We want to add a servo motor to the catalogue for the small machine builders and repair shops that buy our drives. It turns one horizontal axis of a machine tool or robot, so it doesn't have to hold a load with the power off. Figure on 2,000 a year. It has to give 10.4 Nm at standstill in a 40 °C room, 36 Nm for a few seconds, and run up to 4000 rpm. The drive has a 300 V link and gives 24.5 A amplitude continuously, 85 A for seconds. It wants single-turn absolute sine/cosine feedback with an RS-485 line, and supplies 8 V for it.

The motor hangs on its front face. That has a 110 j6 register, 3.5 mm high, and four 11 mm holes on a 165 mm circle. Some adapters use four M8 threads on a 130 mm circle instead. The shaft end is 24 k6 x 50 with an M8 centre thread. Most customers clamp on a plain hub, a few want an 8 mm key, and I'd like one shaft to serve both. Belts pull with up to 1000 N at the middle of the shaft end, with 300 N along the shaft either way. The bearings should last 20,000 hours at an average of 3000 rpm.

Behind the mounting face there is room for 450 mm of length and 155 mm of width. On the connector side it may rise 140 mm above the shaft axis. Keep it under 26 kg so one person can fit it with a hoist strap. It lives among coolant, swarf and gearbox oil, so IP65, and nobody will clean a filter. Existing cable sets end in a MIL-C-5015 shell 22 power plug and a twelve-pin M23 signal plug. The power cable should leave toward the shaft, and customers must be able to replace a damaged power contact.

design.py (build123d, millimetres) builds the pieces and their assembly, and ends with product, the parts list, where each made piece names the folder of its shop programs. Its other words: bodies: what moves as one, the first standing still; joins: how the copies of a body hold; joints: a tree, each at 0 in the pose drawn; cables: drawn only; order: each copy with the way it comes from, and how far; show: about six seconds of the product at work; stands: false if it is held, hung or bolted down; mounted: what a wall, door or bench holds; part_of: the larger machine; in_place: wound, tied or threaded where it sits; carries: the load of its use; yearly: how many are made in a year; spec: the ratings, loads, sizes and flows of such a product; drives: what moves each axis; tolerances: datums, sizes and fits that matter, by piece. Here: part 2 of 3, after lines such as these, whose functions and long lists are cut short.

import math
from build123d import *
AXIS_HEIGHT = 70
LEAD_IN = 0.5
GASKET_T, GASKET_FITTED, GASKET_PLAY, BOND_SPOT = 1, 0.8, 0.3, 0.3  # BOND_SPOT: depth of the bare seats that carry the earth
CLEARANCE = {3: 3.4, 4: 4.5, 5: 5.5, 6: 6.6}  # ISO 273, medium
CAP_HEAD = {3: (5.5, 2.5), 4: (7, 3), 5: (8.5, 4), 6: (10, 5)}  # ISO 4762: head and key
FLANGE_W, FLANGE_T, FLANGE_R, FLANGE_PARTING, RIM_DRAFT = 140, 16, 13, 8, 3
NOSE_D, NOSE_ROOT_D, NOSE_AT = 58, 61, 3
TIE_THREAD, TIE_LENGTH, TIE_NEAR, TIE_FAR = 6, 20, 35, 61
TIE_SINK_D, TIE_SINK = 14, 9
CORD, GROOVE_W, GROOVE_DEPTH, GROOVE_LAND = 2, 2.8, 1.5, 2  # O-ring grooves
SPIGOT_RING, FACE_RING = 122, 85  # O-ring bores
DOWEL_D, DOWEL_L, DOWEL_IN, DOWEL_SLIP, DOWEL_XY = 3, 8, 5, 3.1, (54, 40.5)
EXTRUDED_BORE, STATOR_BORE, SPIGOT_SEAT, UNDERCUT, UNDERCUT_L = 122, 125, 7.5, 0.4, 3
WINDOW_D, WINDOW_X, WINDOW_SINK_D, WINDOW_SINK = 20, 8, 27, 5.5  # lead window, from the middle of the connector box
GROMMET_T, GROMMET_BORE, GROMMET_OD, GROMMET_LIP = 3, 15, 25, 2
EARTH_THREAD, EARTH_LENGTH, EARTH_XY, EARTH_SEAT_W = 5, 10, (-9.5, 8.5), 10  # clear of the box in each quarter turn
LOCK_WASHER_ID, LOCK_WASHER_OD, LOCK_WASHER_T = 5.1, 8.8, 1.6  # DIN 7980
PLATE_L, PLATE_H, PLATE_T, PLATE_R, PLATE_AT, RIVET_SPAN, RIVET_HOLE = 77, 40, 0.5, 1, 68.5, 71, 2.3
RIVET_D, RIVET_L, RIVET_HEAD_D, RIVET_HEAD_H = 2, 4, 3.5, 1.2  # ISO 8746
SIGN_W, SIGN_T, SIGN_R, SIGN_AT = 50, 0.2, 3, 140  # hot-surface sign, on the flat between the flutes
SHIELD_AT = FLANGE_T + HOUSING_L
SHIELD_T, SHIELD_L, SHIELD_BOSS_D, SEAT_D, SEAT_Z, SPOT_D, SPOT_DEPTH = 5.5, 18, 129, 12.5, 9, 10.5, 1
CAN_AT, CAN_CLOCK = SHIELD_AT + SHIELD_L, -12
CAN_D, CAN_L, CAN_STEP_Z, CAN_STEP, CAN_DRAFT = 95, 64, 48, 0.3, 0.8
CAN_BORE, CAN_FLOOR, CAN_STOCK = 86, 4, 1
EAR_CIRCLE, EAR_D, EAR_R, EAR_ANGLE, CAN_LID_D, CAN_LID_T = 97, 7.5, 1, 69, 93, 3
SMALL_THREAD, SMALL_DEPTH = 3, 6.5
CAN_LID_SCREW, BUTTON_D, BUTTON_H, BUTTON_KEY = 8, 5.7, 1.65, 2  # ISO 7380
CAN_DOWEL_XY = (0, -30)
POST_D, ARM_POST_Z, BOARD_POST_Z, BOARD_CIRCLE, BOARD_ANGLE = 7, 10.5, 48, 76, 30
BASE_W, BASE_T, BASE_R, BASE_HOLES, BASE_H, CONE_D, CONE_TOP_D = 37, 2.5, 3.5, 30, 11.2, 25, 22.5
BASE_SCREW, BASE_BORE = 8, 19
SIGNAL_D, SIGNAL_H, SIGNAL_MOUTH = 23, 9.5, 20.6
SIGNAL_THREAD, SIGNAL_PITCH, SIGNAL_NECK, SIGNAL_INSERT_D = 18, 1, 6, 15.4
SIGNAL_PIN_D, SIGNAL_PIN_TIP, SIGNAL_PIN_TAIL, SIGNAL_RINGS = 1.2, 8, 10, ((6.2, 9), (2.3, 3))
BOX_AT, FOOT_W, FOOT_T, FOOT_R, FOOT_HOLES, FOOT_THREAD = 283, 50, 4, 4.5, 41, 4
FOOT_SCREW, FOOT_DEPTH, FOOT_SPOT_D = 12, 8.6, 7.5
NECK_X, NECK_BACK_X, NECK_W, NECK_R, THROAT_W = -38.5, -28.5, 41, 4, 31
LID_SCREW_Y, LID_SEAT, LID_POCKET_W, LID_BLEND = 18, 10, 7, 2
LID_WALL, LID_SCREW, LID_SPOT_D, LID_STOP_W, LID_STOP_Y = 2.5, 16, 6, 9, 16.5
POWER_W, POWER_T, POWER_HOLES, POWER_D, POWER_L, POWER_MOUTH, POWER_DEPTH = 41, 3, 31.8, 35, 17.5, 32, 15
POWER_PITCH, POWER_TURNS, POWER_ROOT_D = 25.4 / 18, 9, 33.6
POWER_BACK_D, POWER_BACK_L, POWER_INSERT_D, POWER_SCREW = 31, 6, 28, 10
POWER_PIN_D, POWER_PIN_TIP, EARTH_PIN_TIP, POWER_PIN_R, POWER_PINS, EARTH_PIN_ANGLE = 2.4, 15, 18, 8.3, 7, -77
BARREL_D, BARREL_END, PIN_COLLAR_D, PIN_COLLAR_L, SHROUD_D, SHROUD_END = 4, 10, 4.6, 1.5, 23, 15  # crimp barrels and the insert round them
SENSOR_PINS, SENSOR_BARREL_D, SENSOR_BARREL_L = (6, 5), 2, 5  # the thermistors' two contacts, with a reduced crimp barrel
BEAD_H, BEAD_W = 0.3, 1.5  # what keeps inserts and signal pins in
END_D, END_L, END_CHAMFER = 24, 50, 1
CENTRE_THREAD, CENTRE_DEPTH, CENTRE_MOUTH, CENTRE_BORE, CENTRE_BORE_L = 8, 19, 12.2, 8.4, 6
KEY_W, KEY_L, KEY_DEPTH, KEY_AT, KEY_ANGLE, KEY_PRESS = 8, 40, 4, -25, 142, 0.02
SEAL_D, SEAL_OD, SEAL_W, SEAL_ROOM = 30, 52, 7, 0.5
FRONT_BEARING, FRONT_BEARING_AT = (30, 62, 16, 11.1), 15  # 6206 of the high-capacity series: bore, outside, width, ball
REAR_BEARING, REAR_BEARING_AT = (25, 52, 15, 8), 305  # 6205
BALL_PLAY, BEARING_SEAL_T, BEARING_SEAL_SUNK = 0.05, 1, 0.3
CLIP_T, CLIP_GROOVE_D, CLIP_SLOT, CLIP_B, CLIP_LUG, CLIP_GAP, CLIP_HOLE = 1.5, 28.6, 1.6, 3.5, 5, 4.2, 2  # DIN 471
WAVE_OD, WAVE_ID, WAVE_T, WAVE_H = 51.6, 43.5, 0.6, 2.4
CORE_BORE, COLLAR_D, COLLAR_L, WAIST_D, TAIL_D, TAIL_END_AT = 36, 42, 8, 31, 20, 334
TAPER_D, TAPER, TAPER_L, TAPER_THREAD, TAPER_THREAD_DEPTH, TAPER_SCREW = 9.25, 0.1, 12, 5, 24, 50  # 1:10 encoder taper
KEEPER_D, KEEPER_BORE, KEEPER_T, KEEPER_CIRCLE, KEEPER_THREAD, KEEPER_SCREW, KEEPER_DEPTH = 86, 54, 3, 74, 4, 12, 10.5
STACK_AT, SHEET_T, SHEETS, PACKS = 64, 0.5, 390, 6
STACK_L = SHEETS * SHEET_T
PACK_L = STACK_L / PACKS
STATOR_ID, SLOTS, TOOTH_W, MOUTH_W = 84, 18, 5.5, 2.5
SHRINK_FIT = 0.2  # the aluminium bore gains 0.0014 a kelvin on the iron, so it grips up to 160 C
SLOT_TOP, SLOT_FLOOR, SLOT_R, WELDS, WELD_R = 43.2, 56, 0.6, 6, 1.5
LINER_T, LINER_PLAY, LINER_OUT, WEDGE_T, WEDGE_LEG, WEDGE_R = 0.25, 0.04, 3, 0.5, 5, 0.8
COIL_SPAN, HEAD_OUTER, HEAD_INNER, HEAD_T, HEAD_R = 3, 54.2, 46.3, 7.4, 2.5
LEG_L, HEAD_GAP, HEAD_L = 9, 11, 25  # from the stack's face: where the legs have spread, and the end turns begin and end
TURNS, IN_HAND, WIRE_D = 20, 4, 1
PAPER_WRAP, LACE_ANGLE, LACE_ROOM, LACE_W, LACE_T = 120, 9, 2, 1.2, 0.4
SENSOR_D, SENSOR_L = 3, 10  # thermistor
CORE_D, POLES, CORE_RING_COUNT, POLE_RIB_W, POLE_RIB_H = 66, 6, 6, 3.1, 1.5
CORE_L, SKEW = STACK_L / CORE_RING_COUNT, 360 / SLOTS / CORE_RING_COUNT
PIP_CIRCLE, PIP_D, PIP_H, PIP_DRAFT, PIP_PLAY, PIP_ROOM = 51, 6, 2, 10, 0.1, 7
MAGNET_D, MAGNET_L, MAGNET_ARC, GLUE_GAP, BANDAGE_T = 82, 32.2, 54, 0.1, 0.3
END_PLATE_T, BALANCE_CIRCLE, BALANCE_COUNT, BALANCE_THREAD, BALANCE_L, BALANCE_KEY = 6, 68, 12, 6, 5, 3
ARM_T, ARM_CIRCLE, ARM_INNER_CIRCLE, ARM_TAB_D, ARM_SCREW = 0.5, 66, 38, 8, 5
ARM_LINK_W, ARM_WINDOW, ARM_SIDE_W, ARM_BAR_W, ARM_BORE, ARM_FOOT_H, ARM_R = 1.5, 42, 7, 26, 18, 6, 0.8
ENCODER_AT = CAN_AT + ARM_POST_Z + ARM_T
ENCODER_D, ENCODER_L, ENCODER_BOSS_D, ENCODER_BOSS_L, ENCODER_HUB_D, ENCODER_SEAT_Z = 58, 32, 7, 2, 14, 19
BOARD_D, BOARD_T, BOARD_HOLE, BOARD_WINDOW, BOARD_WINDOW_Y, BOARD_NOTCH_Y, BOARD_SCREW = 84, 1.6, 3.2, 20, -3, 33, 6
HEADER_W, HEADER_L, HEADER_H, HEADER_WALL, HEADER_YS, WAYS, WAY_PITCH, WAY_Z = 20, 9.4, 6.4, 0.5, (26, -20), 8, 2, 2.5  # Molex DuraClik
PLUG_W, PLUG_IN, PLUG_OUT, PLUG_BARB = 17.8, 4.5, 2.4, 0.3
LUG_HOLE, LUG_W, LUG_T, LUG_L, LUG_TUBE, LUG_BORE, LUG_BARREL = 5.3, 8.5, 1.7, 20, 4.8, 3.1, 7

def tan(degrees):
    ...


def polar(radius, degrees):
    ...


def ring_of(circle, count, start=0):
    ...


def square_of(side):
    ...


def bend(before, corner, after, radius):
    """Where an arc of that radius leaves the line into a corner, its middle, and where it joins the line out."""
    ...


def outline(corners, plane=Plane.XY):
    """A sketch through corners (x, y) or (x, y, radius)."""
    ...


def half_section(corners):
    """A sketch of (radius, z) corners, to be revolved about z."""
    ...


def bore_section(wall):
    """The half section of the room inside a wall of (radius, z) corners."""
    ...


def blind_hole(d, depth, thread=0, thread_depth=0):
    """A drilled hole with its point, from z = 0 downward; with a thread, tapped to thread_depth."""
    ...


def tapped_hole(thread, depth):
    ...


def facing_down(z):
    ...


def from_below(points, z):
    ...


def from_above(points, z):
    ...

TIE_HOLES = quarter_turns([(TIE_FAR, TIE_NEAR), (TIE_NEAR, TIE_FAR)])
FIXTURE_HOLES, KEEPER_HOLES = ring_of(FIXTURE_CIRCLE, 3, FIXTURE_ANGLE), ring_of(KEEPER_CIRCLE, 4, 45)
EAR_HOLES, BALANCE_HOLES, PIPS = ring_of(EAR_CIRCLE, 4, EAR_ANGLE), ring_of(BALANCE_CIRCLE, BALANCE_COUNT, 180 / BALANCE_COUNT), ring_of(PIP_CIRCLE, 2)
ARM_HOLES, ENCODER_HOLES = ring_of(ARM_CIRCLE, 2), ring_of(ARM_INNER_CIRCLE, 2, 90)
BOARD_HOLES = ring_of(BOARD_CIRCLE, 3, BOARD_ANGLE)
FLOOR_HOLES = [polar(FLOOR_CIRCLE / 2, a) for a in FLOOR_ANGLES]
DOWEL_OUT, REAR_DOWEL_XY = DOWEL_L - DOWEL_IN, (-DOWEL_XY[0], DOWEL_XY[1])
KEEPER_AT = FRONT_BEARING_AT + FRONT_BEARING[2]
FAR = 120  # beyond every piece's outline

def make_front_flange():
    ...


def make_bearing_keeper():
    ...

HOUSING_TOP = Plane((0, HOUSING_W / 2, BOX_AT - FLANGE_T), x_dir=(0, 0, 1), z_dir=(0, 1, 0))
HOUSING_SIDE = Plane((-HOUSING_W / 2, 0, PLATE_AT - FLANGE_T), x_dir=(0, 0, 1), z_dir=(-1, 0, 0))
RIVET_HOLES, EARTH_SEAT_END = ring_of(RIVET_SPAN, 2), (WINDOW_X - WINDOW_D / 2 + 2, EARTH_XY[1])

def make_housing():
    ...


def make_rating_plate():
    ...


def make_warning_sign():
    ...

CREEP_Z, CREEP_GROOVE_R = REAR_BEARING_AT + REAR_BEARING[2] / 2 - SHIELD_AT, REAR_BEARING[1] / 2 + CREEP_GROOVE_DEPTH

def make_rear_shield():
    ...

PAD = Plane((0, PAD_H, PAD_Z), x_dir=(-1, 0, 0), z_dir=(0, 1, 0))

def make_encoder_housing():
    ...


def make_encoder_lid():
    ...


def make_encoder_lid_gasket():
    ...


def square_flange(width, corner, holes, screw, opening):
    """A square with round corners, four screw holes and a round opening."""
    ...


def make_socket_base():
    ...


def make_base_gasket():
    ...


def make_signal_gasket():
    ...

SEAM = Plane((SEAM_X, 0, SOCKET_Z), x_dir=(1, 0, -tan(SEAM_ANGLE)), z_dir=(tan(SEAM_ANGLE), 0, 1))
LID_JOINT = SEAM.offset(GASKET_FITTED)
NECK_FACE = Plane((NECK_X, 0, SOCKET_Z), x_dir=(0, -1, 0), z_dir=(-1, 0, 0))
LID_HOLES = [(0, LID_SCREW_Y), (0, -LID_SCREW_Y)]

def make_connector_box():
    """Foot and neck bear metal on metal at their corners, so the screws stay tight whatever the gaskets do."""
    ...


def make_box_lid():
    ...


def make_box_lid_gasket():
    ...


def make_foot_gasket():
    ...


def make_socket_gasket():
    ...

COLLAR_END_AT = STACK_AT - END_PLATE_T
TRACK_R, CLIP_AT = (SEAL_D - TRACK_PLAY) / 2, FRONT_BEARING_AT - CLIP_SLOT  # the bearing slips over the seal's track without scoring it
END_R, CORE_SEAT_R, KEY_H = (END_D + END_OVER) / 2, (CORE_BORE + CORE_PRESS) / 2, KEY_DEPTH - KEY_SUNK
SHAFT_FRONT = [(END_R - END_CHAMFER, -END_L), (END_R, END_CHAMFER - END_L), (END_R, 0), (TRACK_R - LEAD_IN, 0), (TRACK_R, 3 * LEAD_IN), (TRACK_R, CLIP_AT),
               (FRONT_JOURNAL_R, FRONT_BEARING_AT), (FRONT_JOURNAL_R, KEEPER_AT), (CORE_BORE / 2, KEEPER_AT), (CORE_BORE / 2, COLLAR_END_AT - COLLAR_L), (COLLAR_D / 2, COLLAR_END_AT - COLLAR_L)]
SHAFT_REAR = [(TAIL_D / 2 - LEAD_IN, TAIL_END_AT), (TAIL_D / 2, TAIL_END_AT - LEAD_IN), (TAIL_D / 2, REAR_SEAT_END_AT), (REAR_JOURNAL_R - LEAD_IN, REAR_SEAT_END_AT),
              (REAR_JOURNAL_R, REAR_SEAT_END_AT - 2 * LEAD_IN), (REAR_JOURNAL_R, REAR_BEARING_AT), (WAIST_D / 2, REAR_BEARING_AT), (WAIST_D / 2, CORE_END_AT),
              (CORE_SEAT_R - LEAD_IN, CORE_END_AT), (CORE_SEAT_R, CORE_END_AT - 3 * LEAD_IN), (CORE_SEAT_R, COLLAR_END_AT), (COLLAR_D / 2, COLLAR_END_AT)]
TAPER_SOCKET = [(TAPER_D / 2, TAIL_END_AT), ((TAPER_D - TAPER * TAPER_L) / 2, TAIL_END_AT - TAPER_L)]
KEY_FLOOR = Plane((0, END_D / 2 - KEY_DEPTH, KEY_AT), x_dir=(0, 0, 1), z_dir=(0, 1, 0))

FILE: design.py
def make_shaft():
    cone_l = (CENTRE_MOUTH - CENTRE_BORE) / 2 / tan(30)
    with BuildPart() as shaft:
        revolve(bore_section(SHAFT_FRONT + SHAFT_REAR[::-1]), Axis.Z)
        revolve(half_section([(CLIP_GROOVE_D / 2, CLIP_AT), (CORE_BORE / 2, CLIP_AT), (CORE_BORE / 2, FRONT_BEARING_AT), (CLIP_GROOVE_D / 2, FRONT_BEARING_AT)]), Axis.Z, mode=Mode.SUBTRACT)
        revolve(bore_section([(CENTRE_MOUTH / 2, -END_L), (CENTRE_BORE / 2, cone_l - END_L)]), Axis.Z, mode=Mode.SUBTRACT)
        revolve(bore_section(TAPER_SOCKET), Axis.Z, mode=Mode.SUBTRACT)
        with Locations(facing_down(-END_L)):
            add(blind_hole(CENTRE_BORE, CENTRE_BORE_L), mode=Mode.SUBTRACT)
            add(tapped_hole(CENTRE_THREAD, CENTRE_DEPTH), mode=Mode.SUBTRACT)
        with Locations((0, 0, TAIL_END_AT)):
            add(tapped_hole(TAPER_THREAD, TAPER_THREAD_DEPTH), mode=Mode.SUBTRACT)
        with BuildSketch(KEY_FLOOR):
            SlotOverall(KEY_L, KEY_W)
        extrude(amount=END_R, mode=Mode.SUBTRACT)
    return shaft.part


def make_filler_key():
    """Closes the keyway, for the plain and balanced shaft end. Its chamfer lets it down onto the keyway's floor."""
    with BuildPart() as key:
        with BuildSketch():
            SlotOverall(KEY_L + KEY_PRESS, KEY_W + KEY_PRESS)
        extrude(amount=KEY_DEPTH)
        chamfer(key.edges().group_by(Axis.Z)[0], LEAD_IN)
        with Locations((0, 0, KEY_H - END_D / 2)):
            Cylinder(END_D / 2, END_L, rotation=(0, 90, 0), mode=Mode.INTERSECT)
    return key.part


CORE_INSIDE = [(CORE_BORE / 2 + LEAD_IN, 0), (CORE_BORE / 2, LEAD_IN), (CORE_BORE / 2, CORE_L)]
END_PLATE_INSIDE = [*CORE_INSIDE[:2], (CORE_BORE / 2, END_PLATE_T)]


def core_outline():
    """With a rib between each two magnets."""
    with BuildSketch() as section:
        Circle(CORE_D / 2)
        with PolarLocations(CORE_D / 2, POLES, 180 / POLES):
            RectangleRounded(2 * POLE_RIB_H, POLE_RIB_W, LEAD_IN)
    return section.sketch


def core_compact():
    """The core ring as pressed, before it is bored. Its two pips go into the next ring's pockets, which turns that by one step of the skew."""
    with BuildPart() as compact:
        extrude(core_outline(), CORE_L)
        with BuildSketch(Plane.XY.offset(CORE_L)):
            with Locations(*PIPS):
                Circle(PIP_D / 2)
        extrude(amount=PIP_H, taper=PIP_DRAFT)
        with BuildSketch():
            with PolarLocations(PIP_CIRCLE / 2, len(PIPS), -SKEW):
                Circle(PIP_D / 2 + PIP_PLAY)
        extrude(amount=PIP_H + LEAD_IN, taper=PIP_DRAFT, mode=Mode.SUBTRACT)
    return compact.part


def make_core_ring():
    with BuildPart() as ring:
        add(core_compact())
        revolve(bore_section(CORE_INSIDE), Axis.Z, mode=Mode.SUBTRACT)
    return ring.part


def end_plate_blank(bore):
    with BuildPart() as blank:
        with BuildSketch():
            Circle(MAGNET_D / 2)
            Circle(bore / 2, mode=Mode.SUBTRACT)
            with Locations(*PIPS):
                Circle(PIP_ROOM / 2, mode=Mode.SUBTRACT)
        extrude(amount=END_PLATE_T)
    return blank.part


def make_rotor_end_plate():
    """Covers the magnets' ends, and is one of the two balancing planes."""
    with BuildPart() as plate:
        add(end_plate_blank(CORE_BORE))
        revolve(bore_section(END_PLATE_INSIDE), Axis.Z, mode=Mode.SUBTRACT)
        with Locations(*from_above(BALANCE_HOLES, END_PLATE_T)):
            Hole(BALANCE_THREAD / 2)
    return plate.part


def make_magnet():
    inner = CORE_D / 2 + GLUE_GAP
    with BuildPart() as magnet:
        revolve(half_section([(inner, 0), (MAGNET_D / 2, 0), (MAGNET_D / 2, MAGNET_L), (inner, MAGNET_L)]).rotate(Axis.Z, -MAGNET_ARC / 2), Axis.Z, MAGNET_ARC)
    return magnet.part


def make_bandage():
    """Glass tape in epoxy, over the magnets and both end plates."""
    with BuildPart() as bandage:
        with BuildSketch():
            Circle(MAGNET_D / 2 + BANDAGE_T)
            Circle(MAGNET_D / 2, mode=Mode.SUBTRACT)
        extrude(amount=STACK_L + 2 * END_PLATE_T)
    return bandage.part


# ---------------------------------------------------------------- stator

SLOT_PITCH = 360 / SLOTS
LINER_FROM, LINER_IN = SLOT_TOP + LINER_PLAY, LINER_PLAY + LINER_T
WEDGE_TO, WEDGE_OUT, WEDGE_IN = SLOT_TOP + WEDGE_LEG, LINER_IN + LINER_PLAY, LINER_IN + LINER_PLAY + WEDGE_T


def slot_side(depth, inset=0):
    """Half the slot's width at that distance from the axis, between parallel teeth."""
    return depth * tan(SLOT_PITCH / 2) - (TOOTH_W / 2 + inset) / math.cos(math.radians(SLOT_PITCH / 2))


def both_sides(side):
    return [*side, *[(x, -y, *rest) for x, y, *rest in side[::-1]]]


SLOT_CORNERS = both_sides([(STATOR_ID / 2 - 1, MOUTH_W / 2), (SLOT_TOP, MOUTH_W / 2), (SLOT_TOP, slot_side(SLOT_TOP)), (SLOT_FLOOR, slot_side(SLOT_FLOOR), SLOT_R)])
STATOR_R = (STATOR_BORE + SHRINK_FIT) / 2


def make_stator_pack():
    """Laminations that the stamping house punches and interlocks in one die."""
    with BuildPart() as pack:  # its sheets as one solid
        with BuildSketch():
            Circle(STATOR_R)
            Circle(STATOR_ID / 2, mode=Mode.SUBTRACT)
            with PolarLocations(0, SLOTS):
                add(outline(SLOT_CORNERS), mode=Mode.SUBTRACT)
            with PolarLocations(STATOR_R, WELDS, SLOT_PITCH / 2):
                Circle(WELD_R, mode=Mode.SUBTRACT)
        extrude(amount=PACK_L)
    return pack.part


def slot_lining(inset):
    """The slot's flanks and floor, that far inside the iron."""
    floor = SLOT_FLOOR - inset
    return both_sides([(LINER_FROM, slot_side(LINER_FROM, inset)), (floor, slot_side(floor, inset), SLOT_R - inset)])


def make_slot_liner():
    with BuildPart() as liner:
        extrude(outline(slot_lining(LINER_PLAY) + slot_lining(LINER_IN)[::-1]), STACK_L + 2 * LINER_OUT, dir=(0, 0, 1))
    return liner.part


def wedge_section():
    """A cap over the wires, whose legs lap inside the liner's."""
    outer, inner = (both_sides([(WEDGE_TO, slot_side(WEDGE_TO, WEDGE_OUT + t)), (LINER_FROM + t, slot_side(LINER_FROM + t, WEDGE_OUT + t), WEDGE_R - t)]) for t in (0, WEDGE_T))
    return outline(outer + inner[::-1])


def make_slot_wedge():
    with BuildPart() as wedge:
        extrude(wedge_section(), STACK_L + 2 * LINER_OUT, dir=(0, 0, 1))
    return wedge.part


# The end turns lie in two layers. Each coil starts in the outer one, and crosses to the inner one between the ends of its two neighbours.
COIL_PITCH, COIL_END, LAYER_STEP = 2 * SLOT_PITCH, COIL_SPAN * SLOT_PITCH, HEAD_OUTER - HEAD_INNER
CROSSING = math.degrees(math.acos((HEAD_OUTER**2 + HEAD_INNER**2 - 4 * LAYER_STEP**2) / (2 * HEAD_OUTER * HEAD_INNER)))
OVERRUN = (SLOT_PITCH - CROSSING) / 2
HEAD_START, HEAD_FINISH = Vector(polar(HEAD_OUTER, -OVERRUN)), Vector(polar(HEAD_INNER, COIL_END + OVERRUN))
NEXT_START, LAST_FINISH = HEAD_START.rotate(Axis.Z, COIL_PITCH), HEAD_FINISH.rotate(Axis.Z, -COIL_PITCH)
PAPER_R = (HEAD_OUTER + HEAD_INNER) / 2


def head_radius(angle):
    return HEAD_OUTER if angle < COIL_END / 2 else HEAD_INNER


def make_coil():
    """Two sides in their slots, and the end turns that join them."""
    top, floor, cut, middle = LINER_FROM + WEDGE_T, SLOT_FLOOR - LINER_IN, SLOT_R, STACK_L / 2
    side = both_sides([(top, slot_side(top, WEDGE_IN) - cut), (top + cut, slot_side(top + cut, WEDGE_IN)), (WEDGE_TO, slot_side(WEDGE_TO, WEDGE_IN)), (WEDGE_TO + cut, slot_side(WEDGE_TO + cut, LINER_IN)),
                       (floor - cut, slot_side(floor - cut, LINER_IN)), (floor, slot_side(floor, LINER_IN) - cut)])
    arch = [(0, 0), polar(FAR, LACE_ANGLE - LACE_ROOM / 2), polar(FAR, COIL_PITCH + LACE_ANGLE + LACE_ROOM / 2)]
    with BuildPart() as coil:  # the wires as one solid
        with BuildSketch(Plane.XY.offset(middle + LEG_L)):
            with BuildLine() as path:
                run = CenterArc((0, 0), HEAD_OUTER, -OVERRUN, SLOT_PITCH + 2 * OVERRUN)
                for point in ((LAST_FINISH + NEXT_START) / 2, polar(HEAD_INNER, COIL_PITCH - OVERRUN), HEAD_FINISH):
                    run = TangentArc(run @ 1, point, tangent=run % 1)
            SlotArc(path.wire(), HEAD_T)
        extrude(amount=HEAD_L - LEG_L)
        fillet(coil.edges().group_by(Axis.Z)[-1], HEAD_R)
        extrude(outline(arch, Plane.XY.offset(middle + LEG_L)), HEAD_GAP - LEG_L, dir=(0, 0, 1), mode=Mode.SUBTRACT)
        for angle, leg in zip((0, COIL_END), coil.faces().group_by(Axis.Z)[0].sort_by(Axis.Y)):
            slot_end = Plane.XY.offset(middle + LINER_OUT).rotated((0, 0, angle))
            extrude(outline(side, slot_end), middle + LINER_OUT, dir=(0, 0, -1))
            loft([outline([side[0], side[5], side[6], side[-1]], slot_end), leg], ruled=True)
        mirror(about=Plane.XY)
    return coil.part


def make_sensed_coil():
    """One in each phase: the wires of its rear end turns are parted round a thermistor."""
    with BuildPart() as coil:
        add(make_coil())
        with Locations(HEAD_START + (0, 0, STACK_L / 2 + HEAD_L)):
            Hole(SENSOR_D / 2 + LINER_PLAY, SENSOR_L)
    return coil.part


def make_thermistor():
    with BuildPart() as sensor:
        revolve(bore_section([(SENSOR_D / 2, -SENSOR_L, 1), (SENSOR_D / 2, 0)]), Axis.Z)
    return sensor.part


def make_phase_separator():
    """Lies between the two layers where two coils lap, and curls round the end of each."""
    with BuildPart() as paper:
        with BuildSketch():
            with BuildLine() as path:
                between = CenterArc((0, 0), PAPER_R, -OVERRUN, SLOT_PITCH + 2 * OVERRUN)
                JernArc(between @ 0, -(between % 0), LAYER_STEP / 2, PAPER_WRAP)
                JernArc(between @ 1, between % 1, LAYER_STEP / 2, PAPER_WRAP)
            trace(path.wire(), LINER_T)
        extrude(amount=HEAD_L - LEG_L)
        with Locations(*[Rot(0, 0, LACE_ANGLE) * Pos(PAPER_R, 0, z) for z in (0, HEAD_L - LEG_L)]):  # notches for the lacing
            Box(HEAD_T, LACE_W + LEAD_IN, 2 * (HEAD_GAP - LEG_L), mode=Mode.SUBTRACT)
    return paper.part


def make_head_lacing():
    """One loop of tape round both layers."""
    def loop(out):
        inner, outer, low, high = HEAD_INNER - HEAD_T / 2 - out, HEAD_OUTER + HEAD_T / 2 + out, HEAD_GAP - out, HEAD_L + out
        return half_section([(inner, low), (outer, low), (outer, high, HEAD_R + out), (inner, high, HEAD_R + out)])

    with BuildPart() as lacing:  # the run from loop to loop is left out
        extrude(loop(LACE_T), LACE_W / 2, both=True)
        extrude(loop(0), LACE_W / 2, both=True, mode=Mode.SUBTRACT)
    return lacing.part


# ---------------------------------------------------------------- feedback


def make_torque_arm():
    """A frame that hangs on the housing by two links along y, and carries the encoder on four along x.

    It gives radially (160 and 220 N/mm) and along the axis, and is stiff against turning (2700 N m a radian).
    """
    x, y, side, link = ARM_CIRCLE / 2, ARM_INNER_CIRCLE / 2, ARM_WINDOW / 2, ARM_LINK_W / 2
    foot = [(side, -y), (side, -y - ARM_FOOT_H), (x - ARM_FOOT_H / 3, -y - ARM_FOOT_H), (x + link, -y - ARM_FOOT_H / 2), (x + link, 0), (x - link, 0), (x - link, -y)]
    with BuildPart() as arm:
        with BuildSketch() as flat:
            Polygon(*foot, align=None)
            mirror(about=Plane.YZ)
            Rectangle(ARM_WINDOW + 2 * ARM_SIDE_W, 2 * (y + link))
            Rectangle(ARM_WINDOW, 2 * (y - link), mode=Mode.SUBTRACT)
            Rectangle(ARM_WINDOW, ARM_BAR_W)
            with Locations(*ARM_HOLES, *ENCODER_HOLES):
                Circle(ARM_TAB_D / 2)
            fillet([v for v in flat.vertices() if len([e for e in flat.edges() if v in e.vertices() and e.geom_type == GeomType.LINE])], ARM_R)
            with Locations(*ARM_HOLES, *ENCODER_HOLES):
                Circle(CLEARANCE[SMALL_THREAD] / 2, mode=Mode.SUBTRACT)
            Circle(ARM_BORE / 2, mode=Mode.SUBTRACT)
        extrude(amount=ARM_T)
    return arm.part


def make_encoder_body():
    bore = ENCODER_HUB_D / 2 + 0.05
    with BuildPart() as body:
        revolve(half_section([(bore, ENCODER_BOSS_L), (ENCODER_D / 2, ENCODER_BOSS_L), (ENCODER_D / 2, ENCODER_L, 2), (bore, ENCODER_L)]), Axis.Z)
        with Locations(*ENCODER_HOLES):
            Cylinder(ENCODER_BOSS_D / 2, ENCODER_BOSS_L, align=(Align.CENTER, Align.CENTER, Align.MIN))
        with Locations(*from_below(ENCODER_HOLES, 0)):
            Hole(SMALL_THREAD / 2, SMALL_DEPTH)
    return body.part


def make_encoder_shaft():
    mouth, head_r = TAIL_END_AT - ENCODER_AT, CAP_HEAD[TAPER_THREAD][0] / 2 + 0.5
    tip, root, bore = mouth - TAPER_L + 1, mouth + 3, CLEARANCE[TAPER_THREAD] / 2
    with BuildPart() as shaft:
        revolve(half_section([(bore, tip), ((TAPER_D + TAPER * (tip - mouth)) / 2, tip), ((TAPER_D + TAPER * (root - mouth)) / 2, root), (ENCODER_HUB_D / 2, root),
                              (ENCODER_HUB_D / 2, ENCODER_L - 1), (head_r, ENCODER_L - 1), (head_r, ENCODER_SEAT_Z), (bore, ENCODER_SEAT_Z)]), Axis.Z)
    return shaft.part


def make_feedback_board():
    with BuildPart() as board:
        with BuildSketch():
            Circle(BOARD_D / 2)
            with Locations((0, BOARD_WINDOW_Y), (0, BOARD_NOTCH_Y + BOARD_WINDOW / 2)):
                RectangleRounded(BOARD_WINDOW, BOARD_WINDOW, 2, mode=Mode.SUBTRACT)
            with Locations(*BOARD_HOLES):
                Circle(BOARD_HOLE / 2, mode=Mode.SUBTRACT)
        extrude(amount=BOARD_T)
    return board.part


PLUG_H = HEADER_H - 2 * HEADER_WALL


def make_header():
    """Its mouth lies at y = 0 and faces +y; the slot in its roof keys the plug, and the window catches the barb."""
    with BuildPart() as header:
        Box(HEADER_W, HEADER_L, HEADER_H, align=(Align.CENTER, Align.MAX, Align.MIN))
        with Locations((0, 0, HEADER_WALL)):
            Box(PLUG_W, PLUG_IN, PLUG_H, align=(Align.CENTER, Align.MAX, Align.MIN), mode=Mode.SUBTRACT)
        with Locations((0, -PLUG_IN / 2, HEADER_H)):
            Box(2 * WAY_PITCH, WAY_PITCH, 2 * HEADER_WALL, mode=Mode.SUBTRACT)
        with Locations((3 * WAY_PITCH, 0, HEADER_H)):
            Box(WAY_PITCH, 2 * PLUG_IN, 2 * HEADER_WALL, mode=Mode.SUBTRACT)
    return header.part


def make_plug():
    top = HEADER_WALL + PLUG_H
    with BuildPart() as plug:
        with Locations((0, PLUG_OUT, HEADER_WALL)):
            Box(PLUG_W, PLUG_IN + PLUG_OUT, PLUG_H, align=(Align.CENTER, Align.MAX, Align.MIN))
        with Locations((3 * WAY_PITCH, PLUG_OUT, top)):
            Box(WAY_PITCH - 0.2, PLUG_IN + PLUG_OUT, HEADER_WALL, align=(Align.CENTER, Align.MAX, Align.MIN))
        catch = (WAY_PITCH - PLUG_IN) / 2 - 0.1
        extrude(outline([(catch - 1.6, top), (catch, top), (catch, top + PLUG_BARB)], Plane.YZ), WAY_PITCH - 0.2, both=True)
    return plug.part


# ---------------------------------------------------------------- sockets

POWER_MOUTH_Z = POWER_T + POWER_L
POWER_INSERT_Z = POWER_MOUTH_Z - POWER_DEPTH
POWER_PIN_XY = [(0, 0), *ring_of(2 * POWER_PIN_R, POWER_PINS, 180 - EARTH_PIN_ANGLE)]  # the second is the earth pin
SIGNAL_PIN_XY = [xy for radius, count in SIGNAL_RINGS for xy in ring_of(2 * radius, count, 90)]


def bead(d, z):
    """The wall of a retaining bead round a diameter, from z upward."""
    return [(d / 2, z), (d / 2 + BEAD_H, z), (d / 2 + BEAD_H, z + BEAD_W), (d / 2, z + BEAD_W)]


POWER_INSERT_WALL = [(POWER_INSERT_D / 2, -POWER_BACK_L), *bead(POWER_INSERT_D, 0), (POWER_INSERT_D / 2, POWER_INSERT_Z)]
SIGNAL_INSERT_WALL = [(SIGNAL_INSERT_D / 2, 1 - SIGNAL_NECK), *bead(SIGNAL_INSERT_D, -BEAD_W), (SIGNAL_INSERT_D / 2, 2)]
POWER_PIN_NECK = [(BARREL_D / 2, -PIN_COLLAR_L), (PIN_COLLAR_D / 2, -PIN_COLLAR_L), (BARREL_D / 2, 0), (POWER_PIN_D / 2, 0)]
SIGNAL_PIN_NECK = bead(SIGNAL_PIN_D, -BEAD_W)


def make_power_shell():
    crest, root, first = POWER_D / 2, POWER_ROOT_D / 2, POWER_MOUTH_Z - POWER_TURNS * POWER_PITCH
    thread = [(r, first + (k + part) * POWER_PITCH) for k in range(POWER_TURNS) for r, part in ((root, 0), (crest, 0.35), (crest, 0.55), (root, 0.9))]  # its turns as rings
    with BuildPart() as shell:
        extrude(square_flange(POWER_W, NECK_R, POWER_HOLES, SMALL_THREAD, POWER_BACK_D), POWER_T)
        revolve(half_section([(POWER_BACK_D / 2, -POWER_BACK_L), (POWER_BACK_D / 2, POWER_T), (root, POWER_T), *thread, (root, POWER_MOUTH_Z), (POWER_MOUTH / 2, POWER_MOUTH_Z),
                              (POWER_MOUTH / 2, POWER_INSERT_Z), *POWER_INSERT_WALL[::-1]]), Axis.Z)
        with Locations((POWER_MOUTH / 2, 0, POWER_INSERT_Z)):  # polarising key
            Box(2, 2.4, POWER_DEPTH - 2, align=(Align.CENTER, Align.CENTER, Align.MIN))
    return shell.part


def socket_insert(wall, pins, cavity):
    with BuildPart() as insert:
        revolve(bore_section(wall), Axis.Z)
        hole = revolve(bore_section(cavity), Axis.Z, mode=Mode.PRIVATE)
        with Locations(*pins):
            add(hole, mode=Mode.SUBTRACT)
    return insert.part


def make_power_insert():
    """Of rubber: the contacts are pushed in from behind, and its shroud reaches 5 past their barrels."""
    return socket_insert([(SHROUD_D / 2, -SHROUD_END), (SHROUD_D / 2, -POWER_BACK_L), *POWER_INSERT_WALL], POWER_PIN_XY, [(BARREL_D / 2, -SHROUD_END), *POWER_PIN_NECK, (POWER_PIN_D / 2, POWER_INSERT_Z)])


def make_power_pin(tip=POWER_PIN_TIP):
    with BuildPart() as pin:
        revolve(bore_section([(BARREL_D / 2, -BARREL_END), *POWER_PIN_NECK, (POWER_PIN_D / 2, tip, 1)]), Axis.Z)
    return pin.part


def make_earth_pin():
    return make_power_pin(EARTH_PIN_TIP)


def make_sensor_pin():
    step = SENSOR_BARREL_L - BARREL_END
    with BuildPart() as pin:
        revolve(bore_section([(SENSOR_BARREL_D / 2, -BARREL_END), (SENSOR_BARREL_D / 2, step), (BARREL_D / 2, step), *POWER_PIN_NECK, (POWER_PIN_D / 2, POWER_PIN_TIP, 1)]), Axis.Z)
    return pin.part


def make_signal_shell():
    with BuildPart() as shell:
        revolve(half_section([(SIGNAL_INSERT_D / 2, -SIGNAL_NECK), (SIGNAL_THREAD / 2, -SIGNAL_NECK), (SIGNAL_THREAD / 2, 0), (SIGNAL_D / 2, 0), (SIGNAL_D / 2, SIGNAL_H - 0.5),
                              (SIGNAL_D / 2 - 0.5, SIGNAL_H), (SIGNAL_MOUTH / 2, SIGNAL_H), (SIGNAL_MOUTH / 2, 2), *SIGNAL_INSERT_WALL[:0:-1]]), Axis.Z)
        with Locations((0, SIGNAL_MOUTH / 2, 2)):  # polarising key
            Box(1.6, 1.6, SIGNAL_H - 3, align=(Align.CENTER, Align.CENTER, Align.MIN))
    return shell.part


def make_signal_insert():
    return socket_insert(SIGNAL_INSERT_WALL, SIGNAL_PIN_XY, [(SIGNAL_PIN_D / 2, -SIGNAL_NECK), *SIGNAL_PIN_NECK, (SIGNAL_PIN_D / 2, SIGNAL_H)])


def make_signal_pin():
    with BuildPart() as pin:
        revolve(bore_section([(SIGNAL_PIN_D / 2, -SIGNAL_PIN_TAIL), *SIGNAL_PIN_NECK, (SIGNAL_PIN_D / 2, SIGNAL_PIN_TIP, 0.5)]), Axis.Z)
    return pin.part


# ---------------------------------------------------------------- standard parts


def make_cap_screw(d, length):
    head, key = CAP_HEAD[d]
    with BuildPart() as screw:
        revolve(bore_section([(0.38 * d, -length), (d / 2, 0.12 * d - length), (d / 2, 0), (head / 2, 0), (head / 2, 0.9 * d), (0.45 * head, d)]), Axis.Z)
        with BuildSketch(Plane.XY.offset(d)):
            RegularPolygon(key / 2, 6, major_radius=False)
        extrude(amount=-0.55 * d, mode=Mode.SUBTRACT)
    return screw.part


def make_button_screw():
    d = SMALL_THREAD
    with BuildPart() as screw:
        revolve(bore_section([(0.38 * d, -CAN_LID_SCREW), (d / 2, 0.12 * d - CAN_LID_SCREW), (d / 2, 0)]), Axis.Z)
        with BuildSketch(Plane.XZ):
            with BuildLine():
                RadiusArc((0.45 * d, BUTTON_H), (BUTTON_D / 2, 0.1 * d), d)
                Polyline((BUTTON_D / 2, 0.1 * d), (BUTTON_D / 2, 0), (0, 0), (0, BUTTON_H), (0.45 * d, BUTTON_H))
            make_face()
        revolve(axis=Axis.Z)
        with BuildSketch(Plane.XY.offset(BUTTON_H)):
            RegularPolygon(BUTTON_KEY / 2, 6, major_radius=False)
        extrude(amount=-0.35 * d, mode=Mode.SUBTRACT)
    return screw.part


def make_set_screw():
    d = BALANCE_THREAD
    with BuildPart() as screw:
        revolve(bore_section([(0.38 * d, -BALANCE_L), (d / 2, 0.12 * d - BALANCE_L), (d / 2, 0)]), Axis.Z)
        with BuildSketch():
            RegularPolygon(BALANCE_KEY / 2, 6, major_radius=False)
        extrude(amount=-0.4 * BALANCE_L, mode=Mode.SUBTRACT)
    return screw.part


def make_dowel(d, length):
    with BuildPart() as dowel:
        Cylinder(d / 2, length, align=(Align.CENTER, Align.CENTER, Align.MIN))
        chamfer(dowel.edges().filter_by(GeomType.CIRCLE), 0.1 * d)
    return dowel.part


def make_lock_washer():
    with BuildPart() as washer:
        with BuildSketch():
            Circle(LOCK_WASHER_OD / 2)
            Circle(LOCK_WASHER_ID / 2, mode=Mode.SUBTRACT)
            Rectangle(LOCK_WASHER_OD, 0.2 * LOCK_WASHER_T, align=(Align.MAX, Align.CENTER), mode=Mode.SUBTRACT)
        extrude(amount=LOCK_WASHER_T)
    return washer.part


def make_grommet():
    """Its upper lip lies on z = 0."""
    bore, neck, lip, under = GROMMET_BORE / 2, WINDOW_D / 2, GROMMET_OD / 2, -GROMMET_T - GROMMET_LIP
    edge = 0.4 * GROMMET_LIP
    with BuildPart() as grommet:
        revolve(half_section([(bore, under, edge), (lip, under, edge), (lip, -GROMMET_T, edge), (neck, -GROMMET_T), (neck, 0), (lip, 0, edge), (lip, GROMMET_LIP, edge), (bore, GROMMET_LIP, edge)]), Axis.Z)
    return grommet.part


def make_rivet():
    with BuildPart() as rivet:
        revolve(bore_section([(0.38 * RIVET_D, -RIVET_L), (RIVET_D / 2, 0.6 - RIVET_L), (RIVET_D / 2, 0)]), Axis.Z)
        with BuildSketch(Plane.XZ):
            with BuildLine():
                TangentArc((0, RIVET_HEAD_H), (RIVET_HEAD_D / 2, 0), tangent=(1, 0))
                Polyline((RIVET_HEAD_D / 2, 0), (0, 0), (0, RIVET_HEAD_H))
            make_face()
        revolve(axis=Axis.Z)
    return rivet.part

def make_inner_ring(bearing):
    bore, outside, width, ball = bearing
    pitch = (bore + outside) / 4
    with BuildPart() as inner:
        revolve(half_section([(bore / 2, 0, 1), (pitch - 0.3 * ball, 0), (pitch - 0.3 * ball, width), (bore / 2, width, 1)]), Axis.Z)
        with Locations((0, 0, width / 2)):
            Torus(pitch, ball / 2 + BALL_PLAY, mode=Mode.SUBTRACT)  # raceway
    return inner.part


def make_outer_ring(bearing):
    """With both seals, which lie a little below the ring's faces."""
    bore, outside, width, ball = bearing
    pitch = (bore + outside) / 4
    lip, shoulder, seal = pitch - 0.3 * ball + BALL_PLAY, pitch + 0.3 * ball, BEARING_SEAL_SUNK + BEARING_SEAL_T
    side = [(outside / 2, 0, 1), (shoulder + 1, 0), (shoulder + 1, BEARING_SEAL_SUNK), (lip, BEARING_SEAL_SUNK), (lip, seal), (shoulder, seal)]
    with BuildPart() as outer:
        revolve(half_section(side + [(r, width - z, *rest) for r, z, *rest in side[::-1]]), Axis.Z)
        with Locations((0, 0, width / 2)):
            Torus(pitch, ball / 2)  # the row of balls as one ring
    return outer.part


def make_shaft_seal():
    """DIN 3760 type A: its closed side lies on z = 0, the spring faces +z."""
    r, h, w = TRACK_R, SEAL_OD / 2 - TRACK_R, SEAL_W
    case = [(0.93, 0), (1, 0.1), (1, 0.9), (0.93, 1), (0.82, 1), (0.78, 0.95), (0.78, 0.28)]
    lip = [(0.3, 0.28), (0.25, 0.42), (0.3, 0.56), (0.3, 0.76), (0.36, 0.8), (0.36, 0.88), (0.3, 0.95), (0.23, 0.95), (0, 0.72), (0.205, 0.28), (0.22, 0)]
    with BuildPart() as seal:
        revolve(half_section([(r + a * h, b * w) for a, b in case] + [(r + a * w, b * w) for a, b in lip]), Axis.Z)
        with Locations((0, 0, 0.66 * w)):
            Torus(r + 0.38 * w, 0.11 * w)  # garter spring
        with Locations((0, 0, 0.2 * w)):
            with PolarLocations(r + 0.7 * h, 6, 45):
                Box(0.3 * h, 1.2, 0.5 * w, align=(Align.CENTER, Align.CENTER, Align.MIN))  # webs inside the case
    return seal.part


def make_o_ring(bore):
    with BuildPart() as ring:
        Torus((bore + CORD) / 2, CORD / 2)
    return ring.part


def make_circlip():
    inner, across = CLIP_GROOVE_D / 2, CLIP_GAP / 2 + CLIP_HOLE
    with BuildPart() as clip:
        with BuildSketch():
            with Locations((0, 0.2 * CLIP_B)):
                Circle(inner + 0.8 * CLIP_B)
            with Locations((-across, -0.6 * inner), (across, -0.6 * inner)):
                Rectangle(2 * CLIP_HOLE, inner + CLIP_LUG, align=(Align.CENTER, Align.MAX))
            Circle(inner + CLIP_LUG, mode=Mode.INTERSECT)
            Circle(inner, mode=Mode.SUBTRACT)
            Rectangle(CLIP_GAP, inner + 2 * CLIP_LUG, align=(Align.CENTER, Align.MAX), mode=Mode.SUBTRACT)
            down = math.sqrt((inner + CLIP_LUG - CLIP_HOLE) ** 2 - across**2)
            with Locations((-across, -down), (across, -down)):
                Circle(CLIP_HOLE / 2, mode=Mode.SUBTRACT)
        extrude(amount=CLIP_T)
    return clip.part


def make_wave_washer():
    wave = (WAVE_H - WAVE_T) / 2
    rims = [Edge.make_spline([(*polar(d / 2, a), wave + polar(wave, 3 * a)[0]) for a in range(0, 360, 10)], periodic=True) for d in (WAVE_ID, WAVE_OD)]
    with BuildPart() as washer:
        extrude(Face.make_surface_from_curves(*rims), amount=WAVE_T, dir=(0, 0, 1))
    return washer.part


def make_earth_lug():
    end = LUG_L - LUG_W / 2
    with BuildPart() as lug:
        with BuildSketch():
            Circle(LUG_W / 2)
            Rectangle(end - LUG_BARREL + 1, LUG_TUBE, align=(Align.MIN, Align.CENTER))
            Circle(LUG_HOLE / 2, mode=Mode.SUBTRACT)
        extrude(amount=LUG_T)
        with BuildSketch(Plane.YZ.offset(end)):
            with Locations((0, LUG_TUBE / 2 + 0.1)):
                Circle(LUG_TUBE / 2)
                Circle(LUG_BORE / 2, mode=Mode.SUBTRACT)
        extrude(amount=-LUG_BARREL)
    return lug.part


# ---------------------------------------------------------------- places

MOTOR = Plane((0, 0, AXIS_HEIGHT), x_dir=(0, 1, 0), z_dir=(1, 0, 0)).location


def at(distance, angle=0):
    """On the motor's axis, that far behind the flange face, z to the rear."""
    return MOTOR * Pos(0, 0, distance) * Rot(0, 0, angle)


def reversed_at(distance):
    return MOTOR * facing_down(distance)


HOUSING, CAN, SHAFT = at(FLANGE_T), at(CAN_AT, CAN_CLOCK), at(0, KEY_ANGLE - 90)
TOP, SIDE = HOUSING * HOUSING_TOP.location, HOUSING * HOUSING_SIDE.location
BOX = TOP * Pos(0, 0, GASKET_FITTED)
POWER = BOX * NECK_FACE.offset(GASKET_FITTED).location
BASE = CAN * PAD.offset(GASKET_FITTED).location
SIGNAL = BASE * Pos(0, 0, BASE_H + GASKET_FITTED)
ENCODER = at(ENCODER_AT, CAN_CLOCK)
BOARD = CAN * Pos(0, 0, BOARD_POST_Z)
HEADERS = [BOARD * Pos(0, y, BOARD_T) for y in HEADER_YS]
LUG = TOP * Pos(*EARTH_XY, -BOND_SPOT)
STACK_END_AT, SLOT_ANGLES = STACK_AT + STACK_L, [k * SLOT_PITCH for k in range(SLOTS)]
COIL_ANGLES = SLOT_ANGLES[::2]
SENSED_ANGLES, PLAIN_ANGLES = COIL_ANGLES[1:4], COIL_ANGLES[:1] + COIL_ANGLES[4:]
HEAD_END_AT = STACK_END_AT + HEAD_L
SENSORS = [at(HEAD_END_AT, a) * Pos(HEAD_START) for a in SENSED_ANGLES]
LACES = [at(z, a + LACE_ANGLE) * Rot(flip, 0, 0) for z, flip in ((STACK_AT, 180), (STACK_END_AT, 0)) for a in COIL_ANGLES]
CORE_PLACES = [at(STACK_AT + k * CORE_L, k * SKEW) for k in range(CORE_RING_COUNT)]
END_PLATES = [at(COLLAR_END_AT), at(STACK_END_AT, (CORE_RING_COUNT - 1) * SKEW)]
BALANCE_PLACES = [END_PLATES[0] * from_below(BALANCE_HOLES, 0)[0], END_PLATES[1] * from_above(BALANCE_HOLES, END_PLATE_T)[BALANCE_COUNT // 2]]
MAGNET_PLACES = [(STACK_AT + k * CORE_L + (CORE_L - MAGNET_L) / 2, pole * 360 / POLES + k * SKEW) for k in range(CORE_RING_COUNT) for pole in range(POLES)]
RING_MIDDLE = GROOVE_LAND + GROOVE_W / 2

if __name__ == "__main__":
    stator_pack, core_ring, liner, wedge = make_stator_pack(), make_core_ring(), make_slot_liner(), make_slot_wedge()
    coil, sensed_coil, separator, lacing, thermistor = make_coil(), make_sensed_coil(), make_phase_separator(), make_head_lacing(), make_thermistor()
    magnet, end_plate, set_screw = make_magnet(), make_rotor_end_plate(), make_set_screw()
    tie_screw, m4_screw = make_cap_screw(TIE_THREAD, TIE_LENGTH), make_cap_screw(FOOT_THREAD, FOOT_SCREW)
    button_screw, m3 = make_button_screw(), {length: make_cap_screw(SMALL_THREAD, length) for length in (ARM_SCREW, BOARD_SCREW, BASE_SCREW, POWER_SCREW, LID_SCREW)}
    dowel, rivet, spigot_ring = make_dowel(DOWEL_D, DOWEL_L), make_rivet(), make_o_ring(SPIGOT_RING)
    power_pin, sensor_pin, signal_pin, header, plug = make_power_pin(), make_sensor_pin(), make_signal_pin(), make_header(), make_plug()
    assembly = Compound(children=[
        at(0) * make_front_flange(),  # Front flange-1
        HOUSING * make_housing(),  # Housing-1
        at(SHIELD_AT) * make_rear_shield(),  # Rear shield-1
        *[at(0) * place * tie_screw for place in from_below(TIE_HOLES, TIE_SINK)],  # Flange screw
        *[at(SHIELD_AT) * place * tie_screw for place in from_above(TIE_HOLES, SEAT_Z)],  # Shield screw
        *[MOTOR * Pos(*xy, z) * dowel for xy, z in ((DOWEL_XY, FLANGE_T - DOWEL_OUT), (REAR_DOWEL_XY, SHIELD_AT - DOWEL_IN))],  # Dowel
        CAN * Pos(*CAN_DOWEL_XY, -DOWEL_IN) * dowel,  # Dowel-3
        *[at(z) * spigot_ring for z in (FLANGE_T + RING_MIDDLE, SHIELD_AT - RING_MIDDLE)],  # Spigot O-ring
        at(CAN_AT - GROOVE_DEPTH / 2) * make_o_ring(FACE_RING),  # Face O-ring-1
        SIDE * make_rating_plate(),  # Rating plate-1
        *[SIDE * place * rivet for place in from_above(RIVET_HOLES, PLATE_T)],  # Drive rivet
        SIDE * Pos(SIGN_AT - PLATE_AT, 0, 0) * make_warning_sign(),  # Warning sign-1
        *[at(STACK_AT + k * PACK_L) * stator_pack for k in range(PACKS)],  # Stator lamination pack
        *[at(STACK_AT - LINER_OUT, a) * liner for a in SLOT_ANGLES],  # Slot liner
        *[at(STACK_AT - LINER_OUT, a) * wedge for a in SLOT_ANGLES],  # Slot wedge
        *[at(STACK_AT + STACK_L / 2, a) * coil for a in PLAIN_ANGLES],  # Coil
        *[at(STACK_AT + STACK_L / 2, a) * sensed_coil for a in SENSED_ANGLES],  # Sensed coil
        *[at(z, a) * separator for z in (STACK_AT - HEAD_L, STACK_END_AT + LEG_L) for a in COIL_ANGLES],  # Phase separator
        *[place * lacing for place in LACES],  # Head lacing
        *[place * thermistor for place in SENSORS],  # Thermistor
        SHAFT * make_shaft(),  # Shaft-1
        SHAFT * KEY_FLOOR.location * make_filler_key(),  # Filler key-1
        *[place * core_ring for place in CORE_PLACES],  # Core ring
        *[place * end_plate for place in END_PLATES],  # Rotor end plate
        *[at(z, a) * magnet for z, a in MAGNET_PLACES],  # Magnet
        at(COLLAR_END_AT) * make_bandage(),  # Bandage-1
        *[place * set_screw for place in BALANCE_PLACES],  # Balance screw
        at(FRONT_BEARING_AT) * make_inner_ring(FRONT_BEARING),  # Front bearing inner ring-1
        at(FRONT_BEARING_AT) * make_outer_ring(FRONT_BEARING),  # Front bearing outer ring-1
        at(KEEPER_AT) * make_bearing_keeper(),  # Bearing keeper-1
        *[MOTOR * place * m4_screw for place in from_above(KEEPER_HOLES, KEEPER_AT + KEEPER_T)],  # Keeper screw
        at(FRONT_BEARING_AT - CLIP_T) * make_circlip(),  # Circlip-1
        reversed_at(NOSE_AT + SEAL_W) * make_shaft_seal(),  # Shaft seal-1
        at(REAR_BEARING_AT) * make_inner_ring(REAR_BEARING),  # Rear bearing inner ring-1
        at(REAR_BEARING_AT) * make_outer_ring(REAR_BEARING),  # Rear bearing outer ring-1
        at(SHIELD_AT + CREEP_Z) * make_o_ring(REAR_BEARING[1]),  # Bearing O-ring-1
        at(REAR_BEARING_AT + REAR_BEARING[2]) * make_wave_washer(),  # Wave washer-1
        LUG * make_earth_lug(),  # Earth lug-1
        LUG * Pos(0, 0, LUG_T) * make_lock_washer(),  # Earth lock washer-1
        LUG * Pos(0, 0, LUG_T + LOCK_WASHER_T) * make_cap_screw(EARTH_THREAD, EARTH_LENGTH),  # Earth screw-1
        TOP * Pos(WINDOW_X, 0, -WINDOW_SINK) * make_grommet(),  # Lead grommet-1
        TOP * make_foot_gasket(),  # Foot gasket-1
        BOX * make_connector_box(),  # Connector box-1
        *[BOX * place * m4_screw for place in from_above(square_of(FOOT_HOLES), FOOT_T - BOND_SPOT)],  # Foot screw
        BOX * SEAM.location * make_box_lid_gasket(),  # Box lid gasket-1
        BOX * LID_JOINT.location * make_box_lid(),  # Box lid-1
        *[BOX * LID_JOINT.location * place * m3[LID_SCREW] for place in from_above(LID_HOLES, LID_SEAT)],  # Box lid screw
        BOX * NECK_FACE.location * make_socket_gasket(),  # Socket gasket-1
        POWER * make_power_shell(),  # Power socket shell-1
        POWER * make_power_insert(),  # Power socket insert-1
        POWER * Pos(*POWER_PIN_XY[1]) * make_earth_pin(),  # Earth pin-1
        *[POWER * Pos(*xy) * power_pin for k, xy in enumerate(POWER_PIN_XY) if k not in (1, *SENSOR_PINS)],  # Power pin
        *[POWER * Pos(*POWER_PIN_XY[k]) * sensor_pin for k in SENSOR_PINS],  # Sensor pin
        *[POWER * place * m3[POWER_SCREW] for place in from_above(square_of(POWER_HOLES), POWER_T)],  # Socket screw
        CAN * make_encoder_housing(),  # Encoder housing-1
        *[CAN * place * m4_screw for place in from_above(FLOOR_HOLES, CAN_FLOOR)],  # Encoder housing screw
        ENCODER * make_encoder_body(),  # Encoder body-1
        ENCODER * make_encoder_shaft(),  # Encoder shaft-1
        ENCODER * Pos(0, 0, ENCODER_SEAT_Z) * make_cap_screw(TAPER_THREAD, TAPER_SCREW),  # Taper screw-1
        ENCODER * Pos(0, 0, -ARM_T) * make_torque_arm(),  # Torque arm-1
        *[ENCODER * place * m3[ARM_SCREW] for place in from_below(ENCODER_HOLES, -ARM_T) + from_above(ARM_HOLES, 0)],  # Torque arm screw
        BOARD * make_feedback_board(),  # Feedback board-1
        *[BOARD * place * m3[BOARD_SCREW] for place in from_above(BOARD_HOLES, BOARD_T)],  # Board screw
        *[place * header for place in HEADERS],  # Board header
        *[place * plug for place in HEADERS],  # Lead plug
        CAN * PAD.location * make_base_gasket(),  # Base gasket-1
        BASE * make_socket_base(),  # Socket base-1
        *[BASE * place * m3[BASE_SCREW] for place in from_above(square_of(BASE_HOLES), BASE_T)],  # Base screw
        BASE * Pos(0, 0, BASE_H) * make_signal_gasket(),  # Signal gasket-1
        SIGNAL * make_signal_shell(),  # Signal socket shell-1
        SIGNAL * make_signal_insert(),  # Signal socket insert-1
        *[SIGNAL * Pos(*xy) * signal_pin for xy in SIGNAL_PIN_XY],  # Signal pin
        CAN * Pos(0, 0, CAN_L) * make_encoder_lid_gasket(),  # Encoder lid gasket-1
        CAN * Pos(0, 0, CAN_L + GASKET_FITTED) * make_encoder_lid(),  # Encoder lid-1
        *[CAN * place * button_screw for place in from_above(EAR_HOLES, CAN_L + GASKET_FITTED + CAN_LID_T)],  # Encoder lid screw
    ])

# ---------------------------------------------------------------- leads

PHASE_D, LINK_D, SENSOR_WIRE_D, SIGNAL_WIRE_D = 3.2, 3, 1.2, 1
DROP_AT, SENSOR_DROP_AT, EARTH_DROP_AT = 294, 297, 299.5
LINK_BEHIND, LINK_PITCH, SIGNAL_LANE_Y, ENCODER_LEADS_Y = 10, 4, 36.5, -10
WAY_XS = [((WAYS - 1) / 2 - way) * WAY_PITCH for way in range(WAYS)]  # pin 1 of both headers lies toward +x


def spot(place, x=0, y=0, z=0):
    return (place * Pos(x, y, z)).position


def lead(d, finish, *corners):
    """A wire along straight runs, bent to a little over three diameters at each corner."""
    ways = [(b - a).normalized() for a, b in zip(corners, corners[1:])]
    points = [(corners[0], ways[0])]
    for k in range(1, len(corners) - 1):
        start, _, end = bend(*corners[k - 1:k + 2], 3.1 * d)
        points += [(start, ways[k - 1]), (end, ways[k])]
    points.append((corners[-1], ways[-1]))
    return {"d": d, "finish": finish, "through": [["frame", [round(v, 2) for v in p], [round(v, 3) for v in way]] for p, way in points]}


def moved_to(point, x):
    return Vector(x, point.Y, point.Z)


def barrel(pin):
    return spot(POWER, *POWER_PIN_XY[pin], -BARREL_END)


def on_coil(coil, along):
    """A point on the rear end turns of a coil."""
    return spot(at(HEAD_END_AT, COIL_ANGLES[coil % len(COIL_ANGLES)] + along), head_radius(along))


def through_window(d, finish, pin, x, y, end):
    """From a pin of the power socket, down through the housing's window, to a point on the winding head."""
    top = Vector(x, y, barrel(pin).Z)
    aside = [Vector(x, y, AXIS_HEIGHT + HEAD_OUTER - 3)] if abs(end.Y - y) > WINDOW_D else []
    return lead(d, finish, barrel(pin), moved_to(barrel(pin), BOX_AT + NECK_BACK_X + NECK_W / 3), top, *aside, moved_to(end, x), end)


def link(first, along_first, second, along_second, layer):
    """A sleeved link behind the winding head, from one coil to another."""
    a, b, x = on_coil(first, along_first), on_coil(second, along_second), HEAD_END_AT + LINK_BEHIND + layer * LINK_PITCH
    return lead(LINK_D, "white plastic", a, moved_to(a, x), moved_to(b, x), b)


def sensor_link(first, second):
    """From one thermistor to the next of the chain."""
    a, b, x = spot(first, SENSOR_WIRE_D / 2), spot(second, -SENSOR_WIRE_D / 2), HEAD_END_AT + LINK_BEHIND / 2
    return lead(SENSOR_WIRE_D, "white plastic", a, moved_to(a, x), moved_to(b, x), b)


def signal_lead(way, pin, finish):
    x, z = WAY_XS[way], BOARD_POST_Z + BOARD_T + WAY_Z
    tail = spot(CAN.inverse() * SIGNAL, *pin, -SIGNAL_PIN_TAIL)
    corners = [(x, HEADER_YS[0] + PLUG_OUT, z), (x, SIGNAL_LANE_Y, z), (tail.X, SIGNAL_LANE_Y, tail.Z), tuple(tail)]
    return lead(SIGNAL_WIRE_D, finish, *[spot(CAN, *c) for c in corners])


def encoder_lead(way, finish):
    x, z = WAY_XS[way], BOARD_POST_Z + BOARD_T + WAY_Z
    corners = [(x, HEADER_YS[1] + PLUG_OUT, z), (x, ENCODER_LEADS_Y, z), (x, ENCODER_LEADS_Y, ENCODER_AT - CAN_AT + ENCODER_L)]
    return lead(SIGNAL_WIRE_D, finish, *[spot(CAN, *c) for c in corners])


LUG_END = spot(LUG, LUG_L - LUG_W / 2, 0, LUG_TUBE / 2)
WIRE_COLOURS = [f"{colour} plastic" for colour in ("red", "blue", "white", "brown", "green", "yellow", "grey", "orange")]

# ---------------------------------------------------------------- product


def copies(name, count, first=1):
    return [f"{name}-{k}" for k in range(first, first + count)]


def made(folder, material, finish, **more):
    return {"folder": folder, "material": material, "finish": finish, **more}


def bought(name, material, finish, grams, **more):
    return {"bought": name, "material": material, "finish": finish, "grams": grams, **more}


def cap_screw(d, length, finish="blackened steel"):
    return {"bought": f"ISO4762 M{d}x{length}", "finish": finish}


def put(names, way, travel):
    return {"put": [names] if isinstance(names, str) else names, "from": [round(v, 4) for v in way], "travel": travel}


def up_from(place):
    return spot(place, z=1) - spot(place)


FRONT, REAR, UP = (-1, 0, 0), (1, 0, 0), (0, 0, 1)
BLACK = "#38363d paint"
STATOR_PACKS, CORE_RINGS, MAGNETS = copies("Stator lamination pack", PACKS), copies("Core ring", CORE_RING_COUNT), copies("Magnet", len(MAGNET_PLACES))
SENSED_COILS, THERMISTORS = copies("Sensed coil", len(SENSED_ANGLES)), copies("Thermistor", len(SENSORS))
COILS = ["Coil-1", *SENSED_COILS, *copies("Coil", len(PLAIN_ANGLES) - 1, 2)]  # as they follow each other round the stator
SEPARATORS, LACING = copies("Phase separator", 2 * len(COILS)), copies("Head lacing", len(LACES))
WINDING_WIRE = f"enamelled copper winding wire {WIRE_D} mm, class H, {TURNS} turns of {IN_HAND} in hand"
POWER_SOCKET = "power receptacle MIL-C-5015 shell 22, FKM insert for 8 crimp contacts, 500 V, 125 C, IP65"
POWER_CONTACT = "silver-plated crimp contact 2.4 mm for 4 mm2, 41 A"
SIGNAL_SOCKET = "signal receptacle M23, 12 pins, screw-in, 60 V 7 A, IP65"
ENCODER_UNIT = "optical sine-cosine encoder 58 mm, single-turn absolute, 1:10 taper shaft, 1 Vpp into 120 ohm, RS-485 and motor data memory, 7 to 12 V 80 mA, 115 C"
MOTOR_GRADE = "C3 clearance, ACM seals, polyurea grease, 150 C"
FRONT_BEARING_UNIT = f"ball bearing 6206-2RS, 30 x 62 x 16, high-capacity series HR6206, 23.3 kN, {MOTOR_GRADE}"
REAR_BEARING_UNIT = f"ball bearing 6205-2RS, 25 x 52 x 15, {MOTOR_GRADE}"
SIGNAL_PARTS = ["Signal socket shell-1", "Signal socket insert-1", *copies("Signal pin", len(SIGNAL_PIN_XY))]
POWER_CONTACTS = ["Earth pin-1", *copies("Power pin", POWER_PINS - len(SENSOR_PINS)), *copies("Sensor pin", len(SENSOR_PINS))]
